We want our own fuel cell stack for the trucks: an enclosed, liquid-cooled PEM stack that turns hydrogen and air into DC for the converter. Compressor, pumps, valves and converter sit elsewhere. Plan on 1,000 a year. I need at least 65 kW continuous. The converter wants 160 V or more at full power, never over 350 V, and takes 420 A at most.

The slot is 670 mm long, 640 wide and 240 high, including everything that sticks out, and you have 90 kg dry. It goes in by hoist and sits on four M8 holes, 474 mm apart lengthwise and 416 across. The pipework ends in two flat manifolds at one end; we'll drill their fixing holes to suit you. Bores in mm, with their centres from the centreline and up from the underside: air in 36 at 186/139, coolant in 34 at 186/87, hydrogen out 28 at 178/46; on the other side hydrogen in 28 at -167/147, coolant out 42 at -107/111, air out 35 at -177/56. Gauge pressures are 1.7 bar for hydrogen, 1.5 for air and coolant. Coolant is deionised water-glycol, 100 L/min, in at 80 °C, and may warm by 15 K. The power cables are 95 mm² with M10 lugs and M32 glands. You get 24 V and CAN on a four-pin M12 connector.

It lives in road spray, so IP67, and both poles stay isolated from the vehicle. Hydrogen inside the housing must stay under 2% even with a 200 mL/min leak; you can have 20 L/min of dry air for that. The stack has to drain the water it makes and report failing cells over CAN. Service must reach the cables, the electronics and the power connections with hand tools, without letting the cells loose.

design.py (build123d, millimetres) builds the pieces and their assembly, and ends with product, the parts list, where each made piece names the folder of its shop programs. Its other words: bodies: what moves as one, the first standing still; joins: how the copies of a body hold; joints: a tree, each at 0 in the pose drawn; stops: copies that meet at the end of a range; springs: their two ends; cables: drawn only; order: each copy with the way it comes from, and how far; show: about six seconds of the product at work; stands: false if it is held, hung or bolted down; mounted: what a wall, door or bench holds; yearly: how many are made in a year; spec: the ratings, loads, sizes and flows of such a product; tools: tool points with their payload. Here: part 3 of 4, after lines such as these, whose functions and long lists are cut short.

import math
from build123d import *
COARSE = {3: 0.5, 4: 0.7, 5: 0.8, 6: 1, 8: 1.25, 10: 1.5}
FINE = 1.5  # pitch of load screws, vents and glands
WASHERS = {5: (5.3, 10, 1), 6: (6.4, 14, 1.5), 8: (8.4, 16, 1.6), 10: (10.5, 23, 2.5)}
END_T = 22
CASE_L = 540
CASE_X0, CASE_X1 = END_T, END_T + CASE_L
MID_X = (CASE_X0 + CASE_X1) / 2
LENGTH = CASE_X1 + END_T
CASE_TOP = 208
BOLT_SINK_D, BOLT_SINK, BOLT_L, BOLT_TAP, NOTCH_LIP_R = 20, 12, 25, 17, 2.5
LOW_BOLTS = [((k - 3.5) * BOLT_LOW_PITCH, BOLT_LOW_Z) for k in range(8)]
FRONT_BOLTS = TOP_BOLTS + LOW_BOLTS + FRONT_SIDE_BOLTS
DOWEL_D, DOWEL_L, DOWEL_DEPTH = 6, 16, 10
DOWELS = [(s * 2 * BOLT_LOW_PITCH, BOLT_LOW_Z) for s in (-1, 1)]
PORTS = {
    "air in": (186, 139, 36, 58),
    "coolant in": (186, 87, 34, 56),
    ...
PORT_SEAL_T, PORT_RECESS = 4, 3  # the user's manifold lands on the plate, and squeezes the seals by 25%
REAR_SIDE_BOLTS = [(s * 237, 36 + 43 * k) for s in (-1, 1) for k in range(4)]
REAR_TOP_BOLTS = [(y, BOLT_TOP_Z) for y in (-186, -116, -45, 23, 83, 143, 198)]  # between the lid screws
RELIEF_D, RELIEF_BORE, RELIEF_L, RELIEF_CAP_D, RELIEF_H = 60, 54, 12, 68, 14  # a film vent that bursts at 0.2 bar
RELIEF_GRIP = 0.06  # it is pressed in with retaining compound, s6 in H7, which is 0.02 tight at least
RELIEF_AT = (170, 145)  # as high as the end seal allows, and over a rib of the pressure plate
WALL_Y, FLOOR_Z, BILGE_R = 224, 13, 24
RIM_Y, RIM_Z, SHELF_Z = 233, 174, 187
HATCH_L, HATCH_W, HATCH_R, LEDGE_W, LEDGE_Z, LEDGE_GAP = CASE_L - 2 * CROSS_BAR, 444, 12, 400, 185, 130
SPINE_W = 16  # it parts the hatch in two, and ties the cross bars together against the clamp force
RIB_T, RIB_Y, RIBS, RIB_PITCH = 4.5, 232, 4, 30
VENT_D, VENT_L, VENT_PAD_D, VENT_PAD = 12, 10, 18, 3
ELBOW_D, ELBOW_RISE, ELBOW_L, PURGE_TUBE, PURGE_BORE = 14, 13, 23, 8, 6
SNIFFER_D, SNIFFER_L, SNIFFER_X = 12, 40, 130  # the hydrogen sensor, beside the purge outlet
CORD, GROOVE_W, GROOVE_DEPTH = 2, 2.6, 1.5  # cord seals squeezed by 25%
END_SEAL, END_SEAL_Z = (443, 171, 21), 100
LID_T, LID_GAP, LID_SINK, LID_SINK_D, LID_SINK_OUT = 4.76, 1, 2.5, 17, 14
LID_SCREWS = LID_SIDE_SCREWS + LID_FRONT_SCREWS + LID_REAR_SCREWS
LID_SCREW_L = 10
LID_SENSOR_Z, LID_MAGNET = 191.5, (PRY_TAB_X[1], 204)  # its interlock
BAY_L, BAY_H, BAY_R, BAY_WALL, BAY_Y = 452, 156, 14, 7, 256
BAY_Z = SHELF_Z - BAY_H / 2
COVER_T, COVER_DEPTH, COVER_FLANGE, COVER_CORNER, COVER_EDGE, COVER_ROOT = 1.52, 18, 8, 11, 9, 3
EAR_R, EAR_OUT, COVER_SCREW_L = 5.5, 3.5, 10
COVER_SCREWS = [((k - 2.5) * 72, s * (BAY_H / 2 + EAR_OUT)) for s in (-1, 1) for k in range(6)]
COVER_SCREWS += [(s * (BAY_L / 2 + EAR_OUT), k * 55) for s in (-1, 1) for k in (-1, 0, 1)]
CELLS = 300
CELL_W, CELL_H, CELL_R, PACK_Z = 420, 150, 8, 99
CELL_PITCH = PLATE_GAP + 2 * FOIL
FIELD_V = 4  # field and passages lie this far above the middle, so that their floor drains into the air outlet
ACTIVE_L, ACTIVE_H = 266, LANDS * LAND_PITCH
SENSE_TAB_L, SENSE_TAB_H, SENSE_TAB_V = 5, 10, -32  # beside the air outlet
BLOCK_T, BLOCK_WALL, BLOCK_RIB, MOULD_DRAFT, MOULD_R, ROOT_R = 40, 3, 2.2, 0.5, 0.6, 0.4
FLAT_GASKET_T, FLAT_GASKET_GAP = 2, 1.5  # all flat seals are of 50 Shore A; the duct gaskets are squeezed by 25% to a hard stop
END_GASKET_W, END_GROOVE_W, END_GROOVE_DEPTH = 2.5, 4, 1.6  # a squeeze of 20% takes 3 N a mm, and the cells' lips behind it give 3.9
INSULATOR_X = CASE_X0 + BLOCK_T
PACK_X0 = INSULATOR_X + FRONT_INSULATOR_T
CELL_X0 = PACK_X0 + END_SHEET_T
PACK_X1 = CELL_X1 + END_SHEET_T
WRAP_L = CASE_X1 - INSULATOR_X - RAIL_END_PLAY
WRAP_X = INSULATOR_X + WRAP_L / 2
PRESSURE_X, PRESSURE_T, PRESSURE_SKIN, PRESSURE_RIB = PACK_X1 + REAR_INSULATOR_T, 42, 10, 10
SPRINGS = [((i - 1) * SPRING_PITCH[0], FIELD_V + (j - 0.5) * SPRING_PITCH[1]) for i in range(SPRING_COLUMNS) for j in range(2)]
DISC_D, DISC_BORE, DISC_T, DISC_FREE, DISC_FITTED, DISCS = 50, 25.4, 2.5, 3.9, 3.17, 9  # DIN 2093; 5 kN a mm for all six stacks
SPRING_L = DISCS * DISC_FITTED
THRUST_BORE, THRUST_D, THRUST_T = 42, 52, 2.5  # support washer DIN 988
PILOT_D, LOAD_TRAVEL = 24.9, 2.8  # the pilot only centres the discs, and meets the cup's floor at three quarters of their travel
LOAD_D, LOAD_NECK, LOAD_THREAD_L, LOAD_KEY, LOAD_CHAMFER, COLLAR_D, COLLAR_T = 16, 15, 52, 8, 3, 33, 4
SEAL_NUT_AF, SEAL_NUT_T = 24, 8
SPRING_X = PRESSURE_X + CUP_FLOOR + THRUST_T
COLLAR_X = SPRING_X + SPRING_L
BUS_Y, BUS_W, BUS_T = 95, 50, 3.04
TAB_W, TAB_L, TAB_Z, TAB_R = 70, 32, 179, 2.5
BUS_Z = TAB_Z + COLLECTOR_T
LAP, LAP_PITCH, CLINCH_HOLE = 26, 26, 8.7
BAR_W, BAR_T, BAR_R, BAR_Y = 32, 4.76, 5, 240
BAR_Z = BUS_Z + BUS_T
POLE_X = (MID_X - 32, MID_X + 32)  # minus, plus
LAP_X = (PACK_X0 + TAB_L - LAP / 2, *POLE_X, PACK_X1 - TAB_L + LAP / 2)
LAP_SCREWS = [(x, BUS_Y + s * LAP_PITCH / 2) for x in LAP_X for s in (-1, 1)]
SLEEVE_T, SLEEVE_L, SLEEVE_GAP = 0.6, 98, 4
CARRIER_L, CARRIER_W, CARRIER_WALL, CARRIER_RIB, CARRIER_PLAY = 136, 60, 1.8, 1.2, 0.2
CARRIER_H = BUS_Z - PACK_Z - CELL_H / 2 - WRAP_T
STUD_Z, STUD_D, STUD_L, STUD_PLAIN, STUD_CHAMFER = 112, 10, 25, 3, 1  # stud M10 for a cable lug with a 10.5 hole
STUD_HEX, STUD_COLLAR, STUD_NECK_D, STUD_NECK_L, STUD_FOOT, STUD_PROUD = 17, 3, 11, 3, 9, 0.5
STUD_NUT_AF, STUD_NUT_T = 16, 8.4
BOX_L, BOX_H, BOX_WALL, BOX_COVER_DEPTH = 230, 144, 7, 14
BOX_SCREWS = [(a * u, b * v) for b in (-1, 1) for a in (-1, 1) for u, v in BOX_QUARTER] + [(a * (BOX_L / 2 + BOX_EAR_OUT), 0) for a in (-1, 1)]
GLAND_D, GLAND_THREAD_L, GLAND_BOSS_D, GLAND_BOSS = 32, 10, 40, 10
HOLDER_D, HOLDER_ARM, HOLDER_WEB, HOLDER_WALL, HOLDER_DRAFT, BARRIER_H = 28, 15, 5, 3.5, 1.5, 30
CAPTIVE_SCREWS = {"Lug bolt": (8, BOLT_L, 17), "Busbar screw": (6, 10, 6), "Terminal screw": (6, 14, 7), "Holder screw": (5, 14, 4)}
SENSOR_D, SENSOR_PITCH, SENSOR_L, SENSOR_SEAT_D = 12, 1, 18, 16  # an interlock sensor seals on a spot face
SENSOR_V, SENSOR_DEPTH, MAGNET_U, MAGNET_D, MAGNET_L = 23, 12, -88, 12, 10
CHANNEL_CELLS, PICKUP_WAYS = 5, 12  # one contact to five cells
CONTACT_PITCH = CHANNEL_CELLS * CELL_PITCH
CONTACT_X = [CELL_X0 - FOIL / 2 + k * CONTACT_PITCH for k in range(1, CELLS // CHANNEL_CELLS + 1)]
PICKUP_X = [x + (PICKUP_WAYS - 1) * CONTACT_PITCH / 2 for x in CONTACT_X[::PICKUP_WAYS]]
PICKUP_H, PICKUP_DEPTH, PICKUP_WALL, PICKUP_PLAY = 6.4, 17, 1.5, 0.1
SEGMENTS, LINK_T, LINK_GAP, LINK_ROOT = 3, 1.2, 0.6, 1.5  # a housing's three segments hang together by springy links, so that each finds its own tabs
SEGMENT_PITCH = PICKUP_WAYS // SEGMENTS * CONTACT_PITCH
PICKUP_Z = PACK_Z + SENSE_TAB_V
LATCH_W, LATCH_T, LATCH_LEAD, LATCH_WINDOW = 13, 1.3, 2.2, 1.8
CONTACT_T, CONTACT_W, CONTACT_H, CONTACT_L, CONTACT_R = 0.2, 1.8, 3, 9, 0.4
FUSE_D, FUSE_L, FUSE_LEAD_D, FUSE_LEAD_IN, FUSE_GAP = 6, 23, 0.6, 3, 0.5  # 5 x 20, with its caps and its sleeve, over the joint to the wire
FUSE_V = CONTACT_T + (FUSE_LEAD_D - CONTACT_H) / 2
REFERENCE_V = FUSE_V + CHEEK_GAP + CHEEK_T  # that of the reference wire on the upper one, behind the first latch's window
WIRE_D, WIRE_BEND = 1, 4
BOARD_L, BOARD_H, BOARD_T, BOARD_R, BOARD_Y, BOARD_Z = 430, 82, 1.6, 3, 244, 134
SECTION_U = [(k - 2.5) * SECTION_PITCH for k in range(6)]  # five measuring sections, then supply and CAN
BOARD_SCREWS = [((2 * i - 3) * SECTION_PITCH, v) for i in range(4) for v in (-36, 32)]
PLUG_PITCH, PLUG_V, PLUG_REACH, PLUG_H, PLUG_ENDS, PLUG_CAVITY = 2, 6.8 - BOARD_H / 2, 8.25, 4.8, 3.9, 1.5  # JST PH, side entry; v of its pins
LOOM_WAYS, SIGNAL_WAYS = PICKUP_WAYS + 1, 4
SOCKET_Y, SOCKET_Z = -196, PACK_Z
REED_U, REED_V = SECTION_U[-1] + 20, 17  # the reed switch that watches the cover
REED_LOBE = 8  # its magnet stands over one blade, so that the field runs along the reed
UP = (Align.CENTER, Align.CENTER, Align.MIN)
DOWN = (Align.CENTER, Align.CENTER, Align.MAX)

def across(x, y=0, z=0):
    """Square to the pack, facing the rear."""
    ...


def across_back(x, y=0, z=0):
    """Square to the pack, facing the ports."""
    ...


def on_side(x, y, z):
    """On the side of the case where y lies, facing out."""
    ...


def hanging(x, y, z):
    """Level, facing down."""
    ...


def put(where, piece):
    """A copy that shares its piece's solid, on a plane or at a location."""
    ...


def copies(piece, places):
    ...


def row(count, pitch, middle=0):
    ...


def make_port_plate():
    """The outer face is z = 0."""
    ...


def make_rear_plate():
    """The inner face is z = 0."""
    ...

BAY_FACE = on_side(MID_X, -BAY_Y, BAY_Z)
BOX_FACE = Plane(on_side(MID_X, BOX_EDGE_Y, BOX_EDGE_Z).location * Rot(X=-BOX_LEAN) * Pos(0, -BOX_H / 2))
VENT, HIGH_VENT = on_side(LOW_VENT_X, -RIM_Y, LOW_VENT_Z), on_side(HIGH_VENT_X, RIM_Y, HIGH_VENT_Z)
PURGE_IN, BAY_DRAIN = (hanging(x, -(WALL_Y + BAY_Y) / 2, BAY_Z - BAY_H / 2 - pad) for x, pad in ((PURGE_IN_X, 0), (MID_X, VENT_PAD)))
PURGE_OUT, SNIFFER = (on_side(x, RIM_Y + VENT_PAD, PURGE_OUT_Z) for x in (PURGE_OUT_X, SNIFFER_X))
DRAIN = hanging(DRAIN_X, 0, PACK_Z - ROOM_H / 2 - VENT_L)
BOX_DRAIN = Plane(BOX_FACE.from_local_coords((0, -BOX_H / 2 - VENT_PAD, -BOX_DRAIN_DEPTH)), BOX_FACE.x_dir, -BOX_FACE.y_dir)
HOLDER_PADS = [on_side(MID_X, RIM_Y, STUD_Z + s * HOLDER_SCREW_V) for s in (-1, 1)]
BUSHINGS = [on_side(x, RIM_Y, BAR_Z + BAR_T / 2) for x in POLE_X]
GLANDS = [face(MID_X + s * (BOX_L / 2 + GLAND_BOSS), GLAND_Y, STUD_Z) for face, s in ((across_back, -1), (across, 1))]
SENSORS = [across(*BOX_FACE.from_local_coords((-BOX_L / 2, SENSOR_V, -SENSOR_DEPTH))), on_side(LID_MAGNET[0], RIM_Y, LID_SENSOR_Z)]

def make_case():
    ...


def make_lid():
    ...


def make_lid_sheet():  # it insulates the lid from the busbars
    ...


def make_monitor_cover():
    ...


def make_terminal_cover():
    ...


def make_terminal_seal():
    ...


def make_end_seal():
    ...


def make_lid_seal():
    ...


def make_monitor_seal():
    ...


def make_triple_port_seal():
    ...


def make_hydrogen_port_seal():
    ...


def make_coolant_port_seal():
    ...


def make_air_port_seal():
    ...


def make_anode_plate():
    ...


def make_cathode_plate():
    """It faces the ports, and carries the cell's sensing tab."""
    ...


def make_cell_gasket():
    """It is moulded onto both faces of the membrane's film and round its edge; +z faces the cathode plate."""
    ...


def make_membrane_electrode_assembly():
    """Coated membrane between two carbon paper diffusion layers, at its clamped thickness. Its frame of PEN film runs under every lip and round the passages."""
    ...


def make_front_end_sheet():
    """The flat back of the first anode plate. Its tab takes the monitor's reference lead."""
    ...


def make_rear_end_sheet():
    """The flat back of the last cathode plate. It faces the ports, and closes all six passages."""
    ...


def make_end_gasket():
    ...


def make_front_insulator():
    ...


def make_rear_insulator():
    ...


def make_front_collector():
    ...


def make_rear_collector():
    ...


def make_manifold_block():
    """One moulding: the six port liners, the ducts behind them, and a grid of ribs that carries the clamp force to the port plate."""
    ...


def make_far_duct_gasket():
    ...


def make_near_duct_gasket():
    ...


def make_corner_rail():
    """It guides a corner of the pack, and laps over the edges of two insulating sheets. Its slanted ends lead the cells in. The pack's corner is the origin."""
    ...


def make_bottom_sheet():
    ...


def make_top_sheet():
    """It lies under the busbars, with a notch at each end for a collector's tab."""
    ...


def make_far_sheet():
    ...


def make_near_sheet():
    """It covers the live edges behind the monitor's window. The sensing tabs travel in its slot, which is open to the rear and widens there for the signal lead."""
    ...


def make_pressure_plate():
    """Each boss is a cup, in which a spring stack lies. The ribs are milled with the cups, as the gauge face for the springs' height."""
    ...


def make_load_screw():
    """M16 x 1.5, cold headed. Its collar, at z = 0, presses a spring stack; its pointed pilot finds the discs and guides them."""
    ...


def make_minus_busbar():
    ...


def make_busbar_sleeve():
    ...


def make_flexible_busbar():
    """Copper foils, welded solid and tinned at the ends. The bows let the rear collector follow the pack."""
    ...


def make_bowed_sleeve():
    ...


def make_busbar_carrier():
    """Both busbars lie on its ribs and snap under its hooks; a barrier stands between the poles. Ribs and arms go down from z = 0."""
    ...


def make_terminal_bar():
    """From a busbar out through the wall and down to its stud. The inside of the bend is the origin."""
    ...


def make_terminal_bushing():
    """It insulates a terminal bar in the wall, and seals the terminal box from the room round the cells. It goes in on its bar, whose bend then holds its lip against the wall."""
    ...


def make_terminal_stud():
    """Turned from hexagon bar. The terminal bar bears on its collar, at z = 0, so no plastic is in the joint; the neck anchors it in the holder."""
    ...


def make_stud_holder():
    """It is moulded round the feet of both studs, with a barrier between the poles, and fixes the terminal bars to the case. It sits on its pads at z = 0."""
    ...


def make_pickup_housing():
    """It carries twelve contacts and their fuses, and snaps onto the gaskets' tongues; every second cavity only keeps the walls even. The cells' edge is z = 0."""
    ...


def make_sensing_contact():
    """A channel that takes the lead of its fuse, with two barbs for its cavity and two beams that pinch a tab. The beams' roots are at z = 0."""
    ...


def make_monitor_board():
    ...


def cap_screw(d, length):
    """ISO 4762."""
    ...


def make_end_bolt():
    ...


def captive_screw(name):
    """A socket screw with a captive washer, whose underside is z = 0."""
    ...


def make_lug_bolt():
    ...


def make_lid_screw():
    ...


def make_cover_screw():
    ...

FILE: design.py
def make_vent():
    """M12 x 1.5 breather: gas passes a film under the cap and leaves by the side holes."""
    with BuildPart() as vent:
        Cylinder(8.5, 7, align=UP)
        fillet(vent.edges().sort_by(Axis.Z)[-1], 1.5)
        Cylinder(VENT_D / 2, VENT_L, align=DOWN)
        with Locations((0, 0, 4)):
            Cylinder(3.5, VENT_L + 4, align=DOWN, mode=Mode.SUBTRACT)
        with Locations((0, 0, 2.5)):
            Cylinder(1, 17, rotation=(90, 0, 0), mode=Mode.SUBTRACT)
    return vent.part


def make_relief_vent():
    """Hydrogen passes its film and leaves by the windows in the cap; at 0.2 bar the film bulges onto a pin and tears."""
    film, cap, window = 0.5, 2, (24, 8)
    with BuildPart() as vent:
        Cylinder(RELIEF_CAP_D / 2, RELIEF_H, align=UP)
        Cylinder((RELIEF_D + RELIEF_GRIP) / 2, RELIEF_L, align=DOWN)
        ends = vent.edges().filter_by(GeomType.CIRCLE).sort_by(Axis.Z)
        chamfer([ends[0], ends[-1]], 1)
        Cylinder(RELIEF_BORE / 2, RELIEF_L, align=DOWN, mode=Mode.SUBTRACT)
        with Locations((0, 0, RELIEF_H - cap)):
            Cylinder(RELIEF_BORE / 2, RELIEF_H - cap - film, align=DOWN, mode=Mode.SUBTRACT)
            with PolarLocations(RELIEF_CAP_D / 2, 6, 30):
                Box(RELIEF_CAP_D / 3, *window, align=DOWN, mode=Mode.SUBTRACT)
            Cone(film / 2, cap, window[1], align=DOWN)
    return vent.part


def make_drain():
    """M12 x 1.5 drain plug: condensate and air pass a sintered disc and the side holes."""
    with BuildPart() as drain:
        add(hexagon(VENT_D + 3, 5))
        Cylinder(VENT_D / 2, VENT_L, align=DOWN)
        with Locations((0, 0, 4)):
            Cylinder(3.5, VENT_L + 4, align=DOWN, mode=Mode.SUBTRACT)
        with Locations((0, 0, 2.5)):
            Cylinder(1, 2 * VENT_D, rotation=(90, 0, 0), mode=Mode.SUBTRACT)
    return drain.part


def make_purge_elbow():
    """M12 x 1.5 swivel elbow; a tube of 8 is pushed in from +x."""
    with BuildPart() as elbow:
        Cylinder(ELBOW_D / 2 - 1, ELBOW_RISE, align=UP)
        add(hexagon(VENT_D + 3, 5))
        Cylinder(VENT_D / 2, VENT_L, align=DOWN)
        with Locations(across(ELBOW_L, 0, ELBOW_RISE)):
            Cylinder(ELBOW_D / 2, ELBOW_L + ELBOW_D / 2, align=DOWN)
            Cylinder(PURGE_TUBE / 2, ELBOW_L + PURGE_TUBE / 2, align=DOWN, mode=Mode.SUBTRACT)
        with Locations((0, 0, ELBOW_RISE)):
            Cylinder(PURGE_BORE / 2, ELBOW_RISE + VENT_L, align=DOWN, mode=Mode.SUBTRACT)
    return elbow.part


def make_busbar_screw():
    return captive_screw("Busbar screw")


def make_terminal_screw():
    return captive_screw("Terminal screw")


def make_holder_screw():
    return captive_screw("Holder screw")


def make_board_screw():
    return cap_screw(3, 8)


def hexagon(across_flats, height, bore=0):
    with BuildPart(mode=Mode.PRIVATE) as nut:
        Cylinder(across_flats / math.sqrt(3) + 0.1, height, align=UP)
        chamfer(nut.edges().filter_by(GeomType.CIRCLE), across_flats / 16)
        with BuildSketch():
            RegularPolygon(across_flats / 2, 6, major_radius=False)
            if bore:
                Circle(bore / 2, mode=Mode.SUBTRACT)
        extrude(amount=height, mode=Mode.INTERSECT)
    return nut.part


def make_sealing_nut():
    return hexagon(SEAL_NUT_AF, SEAL_NUT_T, LOAD_D)


def make_stud_nut():
    """ISO 4032 M10 with a captive conical washer, whose underside is z = 0."""
    bore, outside, thickness = WASHERS[STUD_D]
    with BuildPart() as nut:
        Cylinder(outside / 2, thickness, align=UP)
        Cylinder(bore / 2, thickness, align=UP, mode=Mode.SUBTRACT)
        with Locations((0, 0, thickness)):
            add(hexagon(STUD_NUT_AF, STUD_NUT_T, STUD_D))
    return nut.part


def make_clinch_nut():
    with BuildPart() as nut:
        Cylinder(5.5, 4, align=UP)
        Cylinder(CLINCH_HOLE / 2, 0.9, align=DOWN)
        Cylinder(3, 10, mode=Mode.SUBTRACT)
    return nut.part


def make_disc_spring_stack():
    """Nine discs in series at their fitted height: the rim of the first is on the support washer, at z = 0, the eye of the last under the collar."""
    inner, outer, land = DISC_BORE / 2, DISC_D / 2, 0.5
    rise = DISC_FITTED - DISC_T
    with BuildPart() as stack:
        with BuildSketch(Plane.XZ):
            with Locations((THRUST_BORE / 2, 0)):
                Rectangle((THRUST_D - THRUST_BORE) / 2, THRUST_T, align=(Align.MIN, Align.MAX))
            for k in range(DISCS):
                eye, rim = (k * DISC_FITTED + lift for lift in ((rise, 0), (0, rise))[k % 2])
                under = [(inner, eye), (inner + land, eye), (outer - land, rim), (outer, rim)]
                Polygon(*under, *[(r, z + DISC_T) for r, z in reversed(under)], align=None)
        revolve(axis=Axis.Z)
    return stack.part


def make_cable_gland():
    """M32 x 1.5, shut by its blanking insert until the 95 mm2 cable goes in. It stays on its cable, whose lug passes the tapped hole."""
    with BuildPart() as gland:
        Cylinder(GLAND_D / 2, GLAND_THREAD_L, align=DOWN)
        Cylinder(16.5, 32, align=UP)
        fillet(gland.edges().sort_by(Axis.Z)[-1], 3)
        with Locations((0, 0, 0), (0, 0, 13)):
            add(hexagon(36, 8))
        with Locations((0, 0, 16)):
            Cylinder(13, 16 + GLAND_THREAD_L, align=DOWN, mode=Mode.SUBTRACT)
    return gland.part


def panel_plug(thread, reach, pins):
    """A body that screws into a wall, with an M12 plug (IEC 61076-2-101) outside."""
    with BuildPart() as plug:
        Cylinder(thread / 2, reach, align=DOWN)
        add(hexagon(thread + 3, 4))
        Cylinder(6, 16, align=UP)
        with Locations((0, 0, 7)):
            Cylinder(4.25, 9, align=UP, mode=Mode.SUBTRACT)
            with PolarLocations(2.5, pins):
                Cylinder(0.5, 6, align=UP)
    return plug.part


def make_signal_socket():
    return panel_plug(LOAD_D, END_T, 4)

def board_connector(ways):
    """A JST PH header with its crimp plug pushed home. The pins meet the board along x, and the wires come from -y."""
    width, back, mouth, shroud, pin = (ways - 1) * PLUG_PITCH + PLUG_ENDS, 1.35, 6.25, 0.3, 0.5
    ahead = (Align.CENTER, Align.MAX, Align.MIN)
    with BuildPart() as connector:
        with Locations((0, back, 0)):
            Box(width, back + mouth, PLUG_H, align=ahead)
            Box(width - PLUG_ENDS / 2, back + pin / 2, PLUG_H, align=ahead, mode=Mode.SUBTRACT)
        with GridLocations(PLUG_PITCH, 0, ways, 1):
            Box(pin, pin, PLUG_H / 2, align=UP)
        with Locations((0, -mouth, shroud)):
            Box(width - 2 * shroud, PLUG_REACH - mouth, PLUG_H - 2 * shroud, align=ahead)
        with Locations(Plane.XZ.offset(PLUG_REACH)), Locations((0, PLUG_H / 2)), GridLocations(PLUG_PITCH, 0, ways, 1):
            Box(PLUG_CAVITY, PLUG_CAVITY, PLUG_CAVITY, align=DOWN, mode=Mode.SUBTRACT)
    return connector.part


def make_tap_fuses():
    """The twelve fuses of a loom. Each has one lead soldered into a contact, whose tail is z = 0."""
    with BuildPart() as fuses:
        with Locations((0, FUSE_V, FUSE_GAP)), GridLocations(CONTACT_PITCH, 0, PICKUP_WAYS, 1):
            Cylinder(FUSE_D / 2, FUSE_L, align=UP)
            Cylinder(FUSE_LEAD_D / 2, FUSE_GAP + FUSE_LEAD_IN, align=DOWN)
    return fuses.part


def make_first_tap_fuses():
    """The first loom has a thirteenth fuse, in the reference wire."""
    with BuildPart() as fuses:
        add(make_tap_fuses())
        with Locations((-SEGMENT_PITCH, REFERENCE_V, FUSE_GAP)):
            Cylinder(FUSE_D / 2, FUSE_L, align=UP)
    return fuses.part


def make_loom_connector():
    return board_connector(LOOM_WAYS)


def make_signal_connector():
    return board_connector(SIGNAL_WAYS)


def make_interlock_sensor():
    return panel_plug(SENSOR_D, SENSOR_L, 4)


def make_hydrogen_sensor():
    return panel_plug(SNIFFER_D, SNIFFER_L, 4)


def make_interlock_magnet():
    with BuildPart() as magnet:
        Cylinder(MAGNET_D / 2, MAGNET_L, align=UP)
    return magnet.part


def make_dowel():
    with BuildPart() as pin:
        Cylinder(DOWEL_D / 2, DOWEL_L, align=UP)
        chamfer(pin.edges().filter_by(GeomType.CIRCLE), 0.6)
    return pin.part


def in_pack(x):
    return across(x, 0, PACK_Z)


def at_port(name):
    return across(0, *PORTS[name][:2])


CELL_X = [CELL_X0 + k * CELL_PITCH for k in range(CELLS)]
LID_HEADS = [(x, y, CASE_TOP + LID_T - LID_SINK) for x, y in LID_SCREWS]
COVER_HEADS = [(MID_X + u, -BAY_Y - COVER_T, BAY_Z + v) for u, v in COVER_SCREWS]
BOX_HEADS = [tuple(BOX_FACE.from_local_coords((u, v, COVER_T))) for u, v in BOX_SCREWS]
MAGNETS = [BOX_FACE * Pos(MAGNET_U, SENSOR_V, BOX_COVER_DEPTH - COVER_T - MAGNET_L), hanging(*LID_MAGNET, CASE_TOP), -on_side(MID_X + REED_U - REED_LOBE, COVER_T - COVER_DEPTH - BAY_Y, BOARD_Z + REED_V)]
RAILS = [Plane((MID_X, a * CELL_W / 2, PACK_Z + b * CELL_H / 2), x_dir=(0, a, 0), z_dir=(a * b, 0, 0)) for b in (-1, 1) for a in (-1, 1)]
CONNECTORS = [on_side(MID_X + u, -BOARD_Y - BOARD_T, BOARD_Z + PLUG_V) for u in SECTION_U]
FUSE_ROWS = [on_side(x, -PICKUP_DEPTH - CELL_W / 2, PICKUP_Z) for x in PICKUP_X]
TAB_LAPS, POLE_LAPS = LAP_SCREWS[:2] + LAP_SCREWS[6:], LAP_SCREWS[2:6]

if __name__ == "__main__":
    end_bolt = make_end_bolt()
    assembly = Compound(children=[
        put(across(0), make_port_plate()),  # Port plate-1
        put(Location(), make_case()),  # Case-1
        put(across(CASE_X1), make_rear_plate()),  # Rear plate-1
        put(Pos(MID_X, 0, CASE_TOP), make_lid()),  # Lid-1
        put(hanging(MID_X, (HATCH_W + SPINE_W) / 4, CASE_TOP), make_lid_sheet()),  # Lid sheet-1
        put(BAY_FACE, make_monitor_cover()),  # Monitor cover-1
        put(BOX_FACE, make_terminal_cover()),  # Terminal cover-1
        put(at_port("air in"), make_triple_port_seal()),  # Triple port seal-1
        put(at_port("hydrogen in"), make_hydrogen_port_seal()),  # Hydrogen port seal-1
        put(at_port("coolant out"), make_coolant_port_seal()),  # Coolant port seal-1
        put(at_port("air out"), make_air_port_seal()),  # Air port seal-1
        *copies(make_end_seal(), [across(CASE_X0 - GROOVE_DEPTH, 0, END_SEAL_Z), across_back(CASE_X1 + GROOVE_DEPTH, 0, END_SEAL_Z)]),  # End seal
        put(Pos(MID_X, 0, CASE_TOP - GROOVE_DEPTH), make_lid_seal()),  # Lid seal-1
        put(on_side(MID_X, GROOVE_DEPTH - BAY_Y, BAY_Z), make_monitor_seal()),  # Monitor seal-1
        put(BOX_FACE.offset(-GROOVE_DEPTH), make_terminal_seal()),  # Terminal seal-1
        *copies(end_bolt, [across_back(BOLT_SINK, y, z) for y, z in FRONT_BOLTS]),  # End bolt
        *copies(end_bolt, [across(LENGTH - BOLT_SINK, y, z) for y, z in REAR_TOP_BOLTS + LOW_BOLTS]),  # End bolt
        *copies(make_lug_bolt(), [across(LENGTH - BOLT_SINK, y, z) for y, z in REAR_SIDE_BOLTS]),  # Lug bolt
        *copies(make_dowel(), [across(x - DOWEL_L / 2, y, z) for x in (CASE_X0, CASE_X1) for y, z in DOWELS]),  # Dowel
        *copies(make_lid_screw(), map(Location, LID_HEADS)),  # Lid screw
        *copies(make_cover_screw(), [on_side(*head) for head in COVER_HEADS] + [Plane(head, BOX_FACE.x_dir, BOX_FACE.z_dir) for head in BOX_HEADS]),  # Cover screw
        *copies(make_vent(), [VENT, HIGH_VENT]),  # Vent
        put(across(LENGTH, *RELIEF_AT), make_relief_vent()),  # Relief vent-1
        *copies(make_purge_elbow(), [PURGE_IN, PURGE_OUT * Rot(Z=-90)]),  # Purge elbow
        *copies(make_drain(), [DRAIN, BAY_DRAIN, BOX_DRAIN]),  # Drain
        put(in_pack(CASE_X0), make_manifold_block()),  # Manifold block-1
        put(in_pack(INSULATOR_X - FLAT_GASKET_GAP), make_far_duct_gasket()),  # Far duct gasket-1
        put(in_pack(INSULATOR_X - FLAT_GASKET_GAP), make_near_duct_gasket()),  # Near duct gasket-1
        put(in_pack(INSULATOR_X), make_front_insulator()),  # Front insulator-1
        *copies(make_end_gasket(), [across(PACK_X0 - END_GROOVE_DEPTH, 0, PACK_Z + FIELD_V).location * Rot(Z=turn) for turn in (0, 180)]),  # End gasket
        put(in_pack(PACK_X0), make_front_collector()),  # Front collector-1
        put(in_pack(PACK_X0), make_front_end_sheet()),  # Front end sheet-1
        *copies(make_anode_plate(), [in_pack(x) for x in CELL_X]),  # Anode plate
        *copies(make_cell_gasket(), [in_pack(x + CELL_PITCH / 2) for x in CELL_X]),  # Cell gasket
        *copies(make_membrane_electrode_assembly(), [in_pack(x + CELL_PITCH / 2) for x in CELL_X]),  # Membrane electrode assembly
        *copies(make_cathode_plate(), [across_back(x + CELL_PITCH, 0, PACK_Z) for x in CELL_X]),  # Cathode plate
        put(across_back(PACK_X1, 0, PACK_Z), make_rear_end_sheet()),  # Rear end sheet-1
        put(across_back(PACK_X1, 0, PACK_Z), make_rear_collector()),  # Rear collector-1
        put(across_back(PRESSURE_X, 0, PACK_Z), make_rear_insulator()),  # Rear insulator-1
        *copies(make_corner_rail(), RAILS),  # Corner rail
        put(Pos(WRAP_X, 0, PACK_Z + CELL_H / 2), make_top_sheet()),  # Top sheet-1
        put(hanging(WRAP_X, 0, PACK_Z - CELL_H / 2), make_bottom_sheet()),  # Bottom sheet-1
        put(on_side(WRAP_X, CELL_W / 2, PACK_Z), make_far_sheet()),  # Far sheet-1
        put(on_side(WRAP_X, -CELL_W / 2, PACK_Z), make_near_sheet()),  # Near sheet-1
        put(in_pack(PRESSURE_X), make_pressure_plate()),  # Pressure plate-1
        *copies(make_disc_spring_stack(), [across(SPRING_X, u, PACK_Z + v) for u, v in SPRINGS]),  # Disc spring stack
        *copies(make_load_screw(), [across(COLLAR_X, u, PACK_Z + v) for u, v in SPRINGS]),  # Load screw
        *copies(make_sealing_nut(), [across(LENGTH, u, PACK_Z + v) for u, v in SPRINGS]),  # Sealing nut
        put(hanging(MID_X, BUS_Y, BUS_Z - CARRIER_H + CARRIER_WALL), make_busbar_carrier()),  # Busbar carrier-1
        put(Pos(LAP_X[0], BUS_Y, BUS_Z), make_minus_busbar()),  # Minus busbar-1
        put(Pos(LAP_X[2], BUS_Y, BUS_Z), make_flexible_busbar()),  # Flexible busbar-1
        *copies(make_clinch_nut(), [hanging(x, y, TAB_Z) for x, y in TAB_LAPS] + [hanging(x, y, BUS_Z) for x, y in POLE_LAPS]),  # Clinch nut
        put(Pos(LAP_X[0] + LAP / 2 + SLEEVE_GAP, BUS_Y, BUS_Z), make_busbar_sleeve()),  # Busbar sleeve-1
        put(Pos(LAP_X[2], BUS_Y, BUS_Z), make_bowed_sleeve()),  # Bowed sleeve-1
        *copies(make_busbar_screw(), [Pos(x, y, BAR_Z) for x, y in TAB_LAPS]),  # Busbar screw
        *copies(make_terminal_screw(), [Pos(x, y, BAR_Z + BAR_T) for x, y in POLE_LAPS]),  # Terminal screw
        *copies(make_terminal_bar(), [Pos(x, BAR_Y, BAR_Z) for x in POLE_X]),  # Terminal bar
        *copies(make_terminal_bushing(), BUSHINGS),  # Terminal bushing
        put(on_side(MID_X, RIM_Y, STUD_Z), make_stud_holder()),  # Stud holder-1
        *copies(make_holder_screw(), [pad.offset(HOLDER_WEB) for pad in HOLDER_PADS]),  # Holder screw
        *copies(make_terminal_stud(), [on_side(x, BAR_Y, STUD_Z) for x in POLE_X]),  # Terminal stud
        *copies(make_stud_nut(), [on_side(x, BAR_Y + BAR_T, STUD_Z) for x in POLE_X]),  # Stud nut
        *copies(make_cable_gland(), GLANDS),  # Cable gland
        *copies(make_interlock_sensor(), SENSORS),  # Interlock sensor
        *copies(make_interlock_magnet(), MAGNETS),  # Interlock magnet
        *copies(make_pickup_housing(), [on_side(x, -CELL_W / 2, PICKUP_Z) for x in PICKUP_X]),  # Pickup housing
        *copies(make_sensing_contact(), [on_side(x, CONTACT_L - PICKUP_DEPTH - CELL_W / 2, PICKUP_Z) for x in CONTACT_X]),  # Sensing contact
        put(FUSE_ROWS[0], make_first_tap_fuses()),  # First tap fuses-1
        *copies(make_tap_fuses(), FUSE_ROWS[1:]),  # Tap fuses
        put(on_side(MID_X, -BOARD_Y, BOARD_Z), make_monitor_board()),  # Monitor board-1
        *copies(make_loom_connector(), CONNECTORS[:-1]),  # Loom connector
        put(CONNECTORS[-1], make_signal_connector()),  # Signal connector-1
        *copies(make_board_screw(), [on_side(MID_X + u, -BOARD_Y - BOARD_T, BOARD_Z + v) for u, v in BOARD_SCREWS]),  # Board screw
        put(across(LENGTH, SOCKET_Y, SOCKET_Z), make_signal_socket()),  # Signal socket-1
        put(SNIFFER, make_hydrogen_sensor()),  # Hydrogen sensor-1
    ])


# ---- The product

REAR, FRONT, FAR, NEAR, ABOVE, BELOW = [1, 0, 0], [-1, 0, 0], [0, 1, 0], [0, -1, 0], [0, 0, 1], [0, 0, -1]
OFF_BOX, INTO_BOX = list(BOX_FACE.z_dir), list(-BOX_FACE.z_dir)


def named(piece, count, first=1):
    return [f"{piece}-{k}" for k in range(first, first + count)]


def step(what, way, travel):
    return {"put": [what] if isinstance(what, str) else what, "from": way, "travel": travel}


def group(name, first, *steps):
    return {"group": name, "steps": [{"put": [first]}, *steps]}


def thread(male, d, pitch, start, end):
    return {"male": male, "d": d, "pitch": pitch, "from": [0, 0, start], "to": [0, 0, end]}


made = {
    "Port plate": ("aluminium 6061-T6", "aluminium"),
    "Case": ("aluminium A356", "aluminium"),
    "Rear plate": ("aluminium 6061-T6", "aluminium"),
    "Lid": ("aluminium 5052-H32", "aluminium"),
    "Lid sheet": ("polyester film", "clear"),
    "Monitor cover": ("aluminium 5052-H32", "aluminium"),
    "Terminal cover": ("aluminium 5052-H32", "aluminium"),
    "Triple port seal": ("rubber EPDM", "#484848 plastic"),
    "Hydrogen port seal": ("rubber EPDM", "#484848 plastic"),
    "Coolant port seal": ("rubber EPDM", "#484848 plastic"),
    "Air port seal": ("rubber EPDM", "#484848 plastic"),
    "Manifold block": ("PPS-GF40", "black plastic"),
    "Far duct gasket": ("rubber EPDM", "black rubber"),
    "Near duct gasket": ("rubber EPDM", "black rubber"),
    "Front insulator": ("PPS-GF40", "black plastic"),
    "End gasket": ("rubber EPDM", "black rubber"),
    "Front collector": ("copper ETP", "gold"),
    "Front end sheet": ("stainless steel 316L", "stainless steel"),
    "Anode plate": ("stainless steel 316L", "stainless steel"),
    "Cell gasket": ("silicone", "#4a6f96 plastic"),
    "Cathode plate": ("stainless steel 316L", "stainless steel"),
    "Rear end sheet": ("stainless steel 316L", "stainless steel"),
    "Rear collector": ("copper ETP", "gold"),
    "Rear insulator": ("PPS-GF40", "black plastic"),
    "Corner rail": ("pultruded GRP", "#b9bf8a plastic"),
    "Top sheet": ("polyester film", "clear"),
    "Bottom sheet": ("polyester film", "clear"),
    "Far sheet": ("polyester film", "clear"),
    "Near sheet": ("polyester film", "clear"),
    "Pressure plate": ("aluminium A356", "aluminium"),
    "Load screw": ("alloy steel 42CrMo4", "zinc steel"),
    "Busbar carrier": ("PC V0", "#e8701a plastic"),
    "Minus busbar": ("copper ETP", "tin"),
    "Flexible busbar": ("laminated busbar copper", "tin"),
    "Terminal bar": ("copper ETP", "tin"),
    "Terminal bushing": ("silicone", "#e8701a plastic"),
    "Stud holder": ("BMC", "#e8701a plastic"),
    "Terminal stud": ("free-cutting steel 11SMnPb30", "zinc steel"),
    "Pickup housing": ("PEI", "#d9a441 plastic"),
    "Sensing contact": ("phosphor bronze", "gold"),
    "Monitor board": ("FR4", "green plastic"),
}
pieces = {name: {"folder": name.lower().replace(" ", "_"), "material": material, "finish": finish} for name, (material, finish) in made.items()}
pieces["Sensing contact"]["flexible"] = True
pieces["Load screw"]["threads"] = [thread(True, LOAD_D, FINE, COLLAR_T + LOAD_THREAD_L, COLLAR_T + 2 * FINE)]
pieces["Terminal stud"]["threads"] = [thread(True, STUD_D, COARSE[STUD_D], STUD_L, STUD_PLAIN)]
pieces["Rear plate"]["threads"] = [{"male": False, "d": LOAD_D, "pitch": FINE, "from": [u, PACK_Z + v, END_T], "to": [u, PACK_Z + v, 0]} for u, v in SPRINGS]
pieces |= {
    "End bolt": {"bought": f"ISO4762 M8x{BOLT_L}"},
    "Dowel": {"bought": f"ISO2338 {DOWEL_D}x{DOWEL_L}"},
    "Lid screw": {"bought": f"ISO7380 M5x{LID_SCREW_L}"},
    "Cover screw": {"bought": f"ISO7380 M4x{COVER_SCREW_L}"},
    "Board screw": {"bought": "ISO4762 M3x8"},
    "Clinch nut": {"bought": "CLINCH M6"},
    "Interlock magnet": {"bought": "MAGNET 12x10"},
    "Stud nut": {"bought": "hexagon nut M10 with captive conical washer, class 8", "material": "bolt steel 23MnB4", "grams": 17, "threads": [thread(False, STUD_D, COARSE[STUD_D], WASHERS[STUD_D][2], WASHERS[STUD_D][2] + STUD_NUT_T)]},
    "Disc spring stack": {"bought": f"disc springs DIN 2093 {DISC_D} x {DISC_BORE} x {DISC_T}, {DISCS} in series, {DISCS * DISC_FREE:.2f} free, 6.67 kN at {SPRING_L:.2f}, on a support ring DIN 988", "material": "spring steel", "finish": "blackened steel", "grams": 272},
    "Sealing nut": {"bought": "sealing lock nut M16 x 1.5 with polyamide ring", "material": "steel C45", "finish": "zinc steel", "grams": 18, "threads": [thread(False, LOAD_D, FINE, 0, SEAL_NUT_T)]},
    "End seal": {"bought": "O-ring 377 x 2 EPDM 70", "material": "rubber EPDM", "finish": "black rubber", "grams": 4},
    "Lid seal": {"bought": "O-ring 596 x 2 EPDM 70", "material": "rubber EPDM", "finish": "black rubber", "grams": 7},
    "Monitor seal": {"bought": "O-ring 370 x 2 conductive EPDM", "material": "rubber EPDM", "finish": "black rubber", "grams": 7},
    "Terminal seal": {"bought": "O-ring 219 x 2 EPDM 70", "material": "rubber EPDM", "finish": "black rubber", "grams": 2.5},
    "Relief vent": {"bought": f"press-in ePTFE vent for a bore of {RELIEF_D} H7, IP67, with burst pin, 0.2 bar", "material": "aluminium 6061-T6", "finish": "aluminium", "grams": 65},
    "Vent": {"bought": "screw-in ePTFE vent M12 x 1.5 IP67", "material": "stainless steel 316L", "finish": "stainless steel", "grams": 15, "threads": [thread(True, VENT_D, FINE, 0, -VENT_L)]},
    "Drain": {"bought": "screw-in condensate drain M12 x 1.5 IP67", "material": "stainless steel 316L", "finish": "stainless steel", "grams": 12, "threads": [thread(True, VENT_D, FINE, 0, -VENT_L)]},
    "Purge elbow": {"bought": f"push-in swivel elbow M12 x 1.5 for tube {PURGE_TUBE}", "material": "brass C360", "finish": "nickel", "grams": 40, "threads": [thread(True, VENT_D, FINE, 0, -VENT_L)]},
    "Membrane electrode assembly": {"bought": f"seven-layer membrane electrode assembly {ACTIVE_L} x {ACTIVE_H} in PEN film, 0.66 V at 380 A", "material": "graphite", "finish": "black plastic", "grams": 11.7},
    "Cable gland": {"bought": "EMC cable gland M32 x 1.5 for 16 to 21, with blanking insert", "material": "brass C360", "finish": "nickel", "grams": 115, "threads": [thread(True, GLAND_D, FINE, 0, -GLAND_THREAD_L)]},
    "Interlock sensor": {"bought": "reed sensor M12 x 1, 24 V 0.1 A, with M12 plug", "material": "brass C360", "finish": "nickel", "grams": 18, "threads": [thread(True, SENSOR_D, SENSOR_PITCH, 0, -SENSOR_L)]},
    "Hydrogen sensor": {"bought": "hydrogen leak sensor 0 to 4%, M12 x 1.5, 24 V 0.05 A, with M12 plug", "material": "stainless steel 316L", "finish": "stainless steel", "grams": 35, "threads": [thread(True, SNIFFER_D, FINE, 0, -SNIFFER_L)]},
    "Signal socket": {"bought": "M12 panel plug, 4 pins, 24 V 4 A, thread M16 x 1.5, with lead", "material": "brass C360", "finish": "nickel", "grams": 30, "threads": [thread(True, LOAD_D, FINE, 0, -END_T)]},
}
for name, (d, length, grams) in CAPTIVE_SCREWS.items():
    washer = "conical washer DIN 6908" if d == 6 else "washer ISO 10644"
    shank = thread(True, d, COARSE[d], 0, WASHERS[d][2] - length)
    pieces[name] = {"bought": f"socket screw M{d} x {length} with captive {washer}, class 10.9", "material": "bolt steel 23MnB4", "grams": grams, "threads": [shank]}
for name, ways in (("First tap fuses", LOOM_WAYS), ("Tap fuses", PICKUP_WAYS)):
    pieces[name] = {"bought": f"{ways} sleeved axial fuses 5 x 20, sand-filled ceramic, 0.5 A 500 V DC, breaking 2 kA", "material": "steatite", "finish": "green plastic", "grams": round(1.3 * ways, 1)}
for name, ways, grams in (("Loom connector", LOOM_WAYS, 1.5), ("Signal connector", SIGNAL_WAYS, 0.5)):
    pieces[name] = {"bought": f"connector JST PH, {ways} ways, 100 V 2 A: header S{ways}B-PH-K-S and plug PHR-{ways}", "material": "PA6 V0", "finish": "white plastic", "grams": grams}
for name, use in (("Busbar sleeve", "solid"), ("Bowed sleeve", "laminated")):
    pieces[name] = {"bought": f"adhesive-lined heat-shrink sleeve for {use} bars, 600 V, {SLEEVE_L} long", "material": "rubber EPDM", "finish": "#e8701a plastic", "grams": 8}
for piece in pieces.values():
    piece.setdefault("finish", "zinc steel")

# Each cover comes off once its screws are out: piece, screws and their heads, thread, screw length, way out, what stays on it
covers = {
    "lid": ("Lid-1", dict(zip(named("Lid screw", len(LID_HEADS)), LID_HEADS)), 5, LID_SCREW_L, ABOVE, ["Lid sheet-1", "Interlock magnet-2"]),
    "monitor cover": ("Monitor cover-1", dict(zip(named("Cover screw", len(COVER_HEADS)), COVER_HEADS)), 4, COVER_SCREW_L, NEAR, ["Interlock magnet-3"]),
    "terminal cover": ("Terminal cover-1", dict(zip(named("Cover screw", len(BOX_HEADS), len(COVER_HEADS) + 1), BOX_HEADS)), 4, COVER_SCREW_L, OFF_BOX, ["Interlock magnet-1"]),
}
COVER_LIFT = 280
bodies, joints, stops, springs, unscrewed, lifted = {"frame": []}, [], [], [], {}, {}
for name, (cover, screws, d, length, way, carried) in covers.items():
    free = 360 * math.ceil(length / COARSE[d])
    away = free + 360 * COVER_LIFT / COARSE[d]
    out = {screw.lower(): away for screw in screws}
    bodies[name] = [cover, *carried]
    middle = [sum(c) / len(screws) for c in zip(*screws.values())]
    joints.append({"name": name, "type": "slide", "on": "frame", "moves": name, "at": middle, "axis": way, "range": [0, COVER_LIFT], "comes_out": True, "holds_by": "hand", "after": out})
    for screw, head in screws.items():
        bodies[screw.lower()] = [screw]
        joints.append({"name": screw.lower(), "type": "screw", "on": "frame", "moves": screw.lower(), "at": head, "axis": way, "pitch": COARSE[d], "range": [0, away], "comes_out": True})
    unscrewed |= dict.fromkeys(out, free)
    lifted |= {name: COVER_LIFT} | out

# Gas pressure (8.8 kN), water (0.8) and heat (0.4) move the pressure plate by 1.7 of its 2.8: a screw bears 6.67 kN cold, 8.1 kN at work and 9 kN at the stop.
# The press seats the pack at 40 kN by its load cell, and measures how deep the plate's ribs lie. The collars are set from that depth to the springs' fitted height, and locked.
# Before the relief vent goes in, a depth gauge through its bore checks the setting against the screws' ends: 0.2 is 1 kN.
bodies["pressure plate"] = ["Pressure plate-1"]
joints.append({"name": "swell", "type": "slide", "on": "frame", "moves": "pressure plate", "at": [PRESSURE_X, 0, PACK_Z], "axis": REAR, "range": [0, LOAD_TRAVEL], "holds_by": "load"})
stops += [{"joint": "swell", "at": 0, "between": ["Pressure plate-1", "Rear insulator-1"]}, {"joint": "swell", "at": LOAD_TRAVEL, "between": ["Pressure plate-1", "Load screw-1"]}]
TIGHT, EASED, RELEASED = -360 * LOAD_TRAVEL / FINE, 360, 360 * (CASE_X1 - COLLAR_X - COLLAR_T) / FINE
NUT_OFF = 360 * math.ceil((COLLAR_X + COLLAR_T + LOAD_THREAD_L - LENGTH) / FINE)
for k, (u, v) in enumerate(SPRINGS, 1):
    screw, nut, z = f"load screw {k}", f"lock nut {k}", PACK_Z + v
    bodies |= {screw: [f"Load screw-{k}"], nut: [f"Sealing nut-{k}"]}
    joints.append({"name": screw, "type": "screw", "on": "frame", "moves": screw, "at": [CASE_X1, u, z], "axis": REAR, "pitch": FINE, "range": [TIGHT, RELEASED], "after": {nut: 2 * EASED}})
    joints.append({"name": nut, "type": "screw", "on": screw, "moves": nut, "at": [LENGTH, u, z], "axis": REAR, "pitch": FINE, "range": [0, NUT_OFF], "comes_out": True})
    stops.append({"joint": screw, "at": TIGHT, "between": [f"Load screw-{k}", "Pressure plate-1"]})
    stops.append({"joint": screw, "at": RELEASED, "between": [f"Load screw-{k}", "Rear plate-1"]})
    springs.append({"copy": f"Disc spring stack-{k}", "from": ["pressure plate", [SPRING_X, u, z]], "to": [screw, [COLLAR_X, u, z]]})

# Bipolar plates are laser welded round the rim and round the gas passages. In the field, 260 stitches of 5 in the floors of every fourth channel carry the current
# from half to half, and lose 4 mV. Each gasket is moulded onto its membrane
plate_pairs = list(zip(["Front end sheet-1", *named("Cathode plate", CELLS)], [*named("Anode plate", CELLS), "Rear end sheet-1"]))
membrane_pairs = list(zip(named("Cell gasket", CELLS), named("Membrane electrode assembly", CELLS)))
port_seals = ["Triple port seal-1", "Hydrogen port seal-1", "Coolant port seal-1", "Air port seal-1"]
nut_bars = ["Front collector-1", "Rear collector-1", "Minus busbar-1", "Flexible busbar-1"]
joins = [[*pair, "weld"] for pair in plate_pairs] + [[*pair, "overmould"] for pair in membrane_pairs]
joins += [[seal, "Port plate-1", "press"] for seal in port_seals] + [[piece, cover, "glue"] for cover, *_, carried in covers.values() for piece in carried]
joins += [["Lid seal-1", "Case-1", "rests"], ["Monitor seal-1", "Case-1", "glue"], ["Terminal seal-1", "Case-1", "glue"], ["End seal-2", "Rear plate-1", "glue"]]  # seals that stand or hang are tacked on
joins += [[rail, "Case-1", "glue"] for rail in named("Corner rail", 4)] + [[f"{side} sheet-1", "Front insulator-1", "glue"] for side in ("Top", "Bottom", "Far", "Near")]
joins += [[nut, bar, "press"] for k, bar in enumerate(nut_bars) for nut in named("Clinch nut", 2, 2 * k + 1)]
joins += [[bushing, "Case-1", "press"] for bushing in named("Terminal bushing", 2)] + [["Relief vent-1", "Rear plate-1", "press"]]
joins += [[dowel, "Case-1", "press"] for dowel in named("Dowel", 4)]  # m6 in H7 is only a tap fit; the two blind holes keep it in
joins += [[bar, "Busbar carrier-1", "snap"] for bar in nut_bars[2:]]
sleeves = {"Minus busbar-1": "Busbar sleeve-1", "Flexible busbar-1": "Bowed sleeve-1"}
connectors = [*named("Loom connector", len(CONNECTORS) - 1), "Signal connector-1"]
joins += [[sleeve, bar, "glue"] for bar, sleeve in sleeves.items()] + [[connector, "Monitor board-1", "solder"] for connector in connectors]
joins += [["Stud holder-1", stud, "overmould"] for stud in named("Terminal stud", 2)]
pickups = {housing: named("Sensing contact", PICKUP_WAYS, k * PICKUP_WAYS + 1) for k, housing in enumerate(named("Pickup housing", len(PICKUP_X)))}

for housing, middle in zip(pickups, PICKUP_X):  # each latch hooks behind the film of nine cells
    hooked = [k for k, x in enumerate(CELL_X, 1) for at in row(SEGMENTS, SEGMENT_PITCH, middle) if abs(x + CELL_PITCH / 2 - at) < LATCH_W / 2]
    joins += [[housing, f"Membrane electrode assembly-{k}", "snap"] for k in hooked]
joins += [[contact, housing, "press"] for housing, contacts in pickups.items() for contact in contacts]
tap_fuses = dict(zip(pickups, ["First tap fuses-1", *named("Tap fuses", len(pickups) - 1)]))
joins += [[fuses, housing, "glue"] for housing, fuses in tap_fuses.items()]
joins += [[contact, tap_fuses[housing], "solder"] for housing, contacts in pickups.items() for contact in contacts]

# The rails are bonded into the case on a mandrel, and the case stands upright on its port plate, with guide horns that lengthen the rails.
# The pack is stacked at the mouth, on rods that pass through the ports, and sinks between the rails as it grows. A press then pushes the rear end home.
# To open it, the load screws are backed right out, four side bolts of the rear plate are changed for studs M8 x 180, and the plate is let off on their nuts.
# Screws into the case get thread locker. N m: M3 0.6, M4 2, M5 4, M6 7, M8 22, stud nuts 16, sealing nuts 40.
order = [group(f"bipolar plate {k}", back, step(face, REAR, 3)) for k, (back, face) in enumerate(plate_pairs)]
order += [group(f"sealed membrane {k}", mea, step(gasket, REAR, 3)) for k, (gasket, mea) in enumerate(membrane_pairs, 1)]
for k, bar in enumerate(nut_bars):
    sleeved = [{"put": [sleeves[bar]], "along": bar}] if bar in sleeves else []
    order.append(group(bar[:-2].lower(), bar, *sleeved, step(named("Clinch nut", 2, 2 * k + 1), BELOW, 5)))
for housing, contacts in pickups.items():
    fuses = tap_fuses[housing]
    order += [group(fuses.lower(), fuses, step(contacts, FAR, 5)), group(housing.lower(), housing, step(f"@{fuses.lower()}", NEAR, 20))]
layers = [step(f"@{layer} {k}", REAR, max(3, TAB_L + 5 - k * CELL_PITCH)) for k in range(1, CELLS + 1) for layer in ("sealed membrane", "bipolar plate")]
order += [
    group(
        "pack", "Front insulator-1",
        step(named("End gasket", 2), REAR, 5),
        step("@front collector", REAR, 5),
        step("@bipolar plate 0", REAR, TAB_L + 3),
        *layers,
        step("Top sheet-1", REAR, WRAP_L),
        step("Bottom sheet-1", BELOW, 10),
        step("Far sheet-1", FAR, 10),
        step("Near sheet-1", NEAR, 10),
    ),
    group(
        "case", "Case-1",
        step(named("Corner rail", 4), REAR, CASE_L),
        step(named("Dowel", 2), FRONT, 10),
        step(named("Dowel", 2, 3), REAR, 10),
        step("Vent-1", NEAR, 40),
        step([*named("Drain", 2), "Purge elbow-1"], BELOW, 45),
        step("Drain-3", list(BOX_DRAIN.z_dir), 55),
        step(["Vent-2", "Purge elbow-2", "Hydrogen sensor-1", "Interlock sensor-2"], FAR, 110),
    ),
    {"put": ["Port plate-1"]},
    step("End seal-1", REAR, 5),
    step("Manifold block-1", REAR, 25),
    step(port_seals, FRONT, 10),  # wetted; their cuffs centre the block before it is clamped
    step(["Far duct gasket-1", "Near duct gasket-1"], REAR, 5),
    step("@case", REAR, BLOCK_T + 10),
    step(named("End bolt", len(FRONT_BOLTS)), FRONT, 40),
    step("@pack", REAR, WRAP_L + 10),
    *[step(what, REAR, CASE_X1 - PACK_X1 + TAB_L + 10) for what in ("@rear collector", "Rear insulator-1", "Pressure plate-1", named("Disc spring stack", len(SPRINGS)))],
    group("rear end", "Rear plate-1", step("End seal-2", FRONT, 5), step(named("Load screw", len(SPRINGS)), FRONT, 50), step("Signal socket-1", REAR, 50)),
    step("@rear end", REAR, 50),
    step(named("End bolt", len(REAR_TOP_BOLTS + LOW_BOLTS), len(FRONT_BOLTS) + 1) + named("Lug bolt", len(REAR_SIDE_BOLTS)), REAR, 40),
    step(named("Sealing nut", len(SPRINGS)), REAR, 25),
    step("Relief vent-1", REAR, 35),
    step("Busbar carrier-1", ABOVE, 40),
    step("@minus busbar", ABOVE, 40),
    step("@flexible busbar", ABOVE, 40),
    group("terminal block", "Stud holder-1", step(named("Terminal stud", 2), FAR, STUD_FOOT + 1)),
    step("@terminal block", FAR, 80),
    step(named("Holder screw", 2), FAR, 80),
    *[group(f"pole {k}", f"Terminal bar-{k}", step(f"Terminal bushing-{k}", NEAR, 170)) for k in (1, 2)],
    *[step(f"@pole {k}", FAR, 230) for k in (1, 2)],
    step(named("Busbar screw", len(TAB_LAPS)) + named("Terminal screw", len(POLE_LAPS)), ABOVE, 45),
    step(named("Stud nut", 2), FAR, 55),
    step("Cable gland-1", FRONT, 15),
    step(["Cable gland-2", "Interlock sensor-1"], REAR, 25),
    *[step(f"@{housing.lower()}", NEAR, 50) for housing in pickups],
    group("monitor", "Monitor board-1", step(connectors, NEAR, 5)),
    step("@monitor", NEAR, 15),
    step(named("Board screw", len(BOARD_SCREWS)), NEAR, 25),
    step("Lid seal-1", ABOVE, 10),
    group("lid", "Lid-1", step(covers["lid"][-1], BELOW, 5)),
    step("@lid", ABOVE, 10),
    step(list(covers["lid"][1]), ABOVE, 15),
    step("Monitor seal-1", NEAR, 5),
    group("monitor cover", "Monitor cover-1", step("Interlock magnet-3", FAR, 20)),
    step("@monitor cover", NEAR, 5),
    step(list(covers["monitor cover"][1]), NEAR, 30),
    step("Terminal seal-1", OFF_BOX, 10),
    group("terminal cover", "Terminal cover-1", step("Interlock magnet-1", INTO_BOX, 20)),
    step("@terminal cover", OFF_BOX, 10),
    step(list(covers["terminal cover"][1]), OFF_BOX, 30),
]

# Power: 300 cells, 198 V at 380 A, 300 V open. Front collector - minus busbar - terminal bar 1 - stud; rear collector - flexible busbar - terminal bar 2 - stud.
#   The user's two 95 mm2 cables enter by the glands; fuse and contactors are in the converter. Both poles float; the case is earthed at its M6 boss.
# Sensing: five looms of twelve wires, each with a fuse at its contact, and a fused reference wire welded to the front end sheet, plug into the board's lower edge.
#   Any one of the 61 fuses breaks the whole stack's voltage.
#   A channel reads 3.3 V (5 V open), and the board reports any that reads 0.33 V below its neighbours. A measuring section draws 10 mA from its own 60 cells, or from an isolated 18 V supply while they give less.
# Interlock: two reed sensors open the controller's 24 V 20 mA loop, at their own plugs, when the terminal cover or the lid is off; the board reports its own cover by CAN.
# Purge: 20 L/min of dry air from the system's blower, by tubes of 8, keeps 12 mL/min of permeation at 0.06% and a leak of 200 mL/min at 1%.
#   While it is off, the three film vents let the hydrogen out. If a cell seal lets go, the relief vent passes the whole air supply, and the case stays at 0.2 bar or less.
# Leak watch: the hydrogen sensor takes 24 V 50 mA from the controller at its own plug, and answers with 4 to 20 mA.
PLUG_Y, PLUG_Z = -BOARD_Y - BOARD_T - PLUG_H / 2, BOARD_Z + PLUG_V - PLUG_REACH + PLUG_CAVITY
TAB_TIP_Y, LEAD_Z = -CELL_W / 2 - SENSE_TAB_L, PICKUP_Z + 13
TAIL_Y, TAIL_Z = -CELL_W / 2 - PICKUP_DEPTH - FUSE_GAP - FUSE_L, PICKUP_Z + FUSE_V
# The reference wire passes over the first tongues, and through the housing's flange to its fuse, clear of the case
REFERENCE_X, REFERENCE_Z, OVER_TONGUES = PICKUP_X[0] - SEGMENT_PITCH, PICKUP_Z + REFERENCE_V, PICKUP_Z + SENSE_TAB_H / 2 + WIRE_BEND


def cable(d, finish, *way):
    return {"d": d, "finish": finish, "through": [["frame", point, heading] for point, heading in way]}


def plug_pin(section, pin):
    return [MID_X + SECTION_U[section] + (pin - PICKUP_WAYS / 2) * PLUG_PITCH, PLUG_Y, PLUG_Z], ABOVE


cables = [cable(WIRE_D, "#e8701a plastic", ([x, TAIL_Y, TAIL_Z], NEAR), plug_pin(k // PICKUP_WAYS, k % PICKUP_WAYS + 1)) for k, x in enumerate(CONTACT_X)]
cables += [
    cable(
        WIRE_D, "black plastic", *[([CELL_X0 - WIRE_D / 2, TAB_TIP_Y, PICKUP_Z + v], ABOVE) for v in (0, SENSE_TAB_H / 2)],
        ([CELL_X0 - WIRE_D / 2 + WIRE_BEND, TAB_TIP_Y, OVER_TONGUES], REAR), ([REFERENCE_X - LATCH_W / 2, TAB_TIP_Y - WIRE_BEND, REFERENCE_Z], REAR),
        *[([REFERENCE_X, y, REFERENCE_Z], NEAR) for y in (-WALL_Y, TAIL_Y + FUSE_L)],
    ),
    cable(WIRE_D, "black plastic", ([REFERENCE_X, TAIL_Y, REFERENCE_Z], NEAR), plug_pin(0, 0)),
    cable(
        4.5, "black plastic", ([CASE_X1, SOCKET_Y, SOCKET_Z], FRONT), ([PRESSURE_X + PRESSURE_SKIN, TAB_TIP_Y + 1, LEAD_Z], FRONT),
        ([PACK_X1 - 4, -RIB_Y - 2, LEAD_Z], NEAR), plug_pin(len(PICKUP_X), PICKUP_WAYS / 2),
    ),
]


def mouth(port):
    return [PORT_RECESS + 1, *PORTS[port][:2]]


BOX_REACH = BOX_FACE.from_local_coords((0, COVER_FLANGE + COVER_EDGE - BOX_H / 2, BOX_COVER_DEPTH - COVER_EDGE)).Y + COVER_EDGE
every = range(1, len(SPRINGS) + 1)
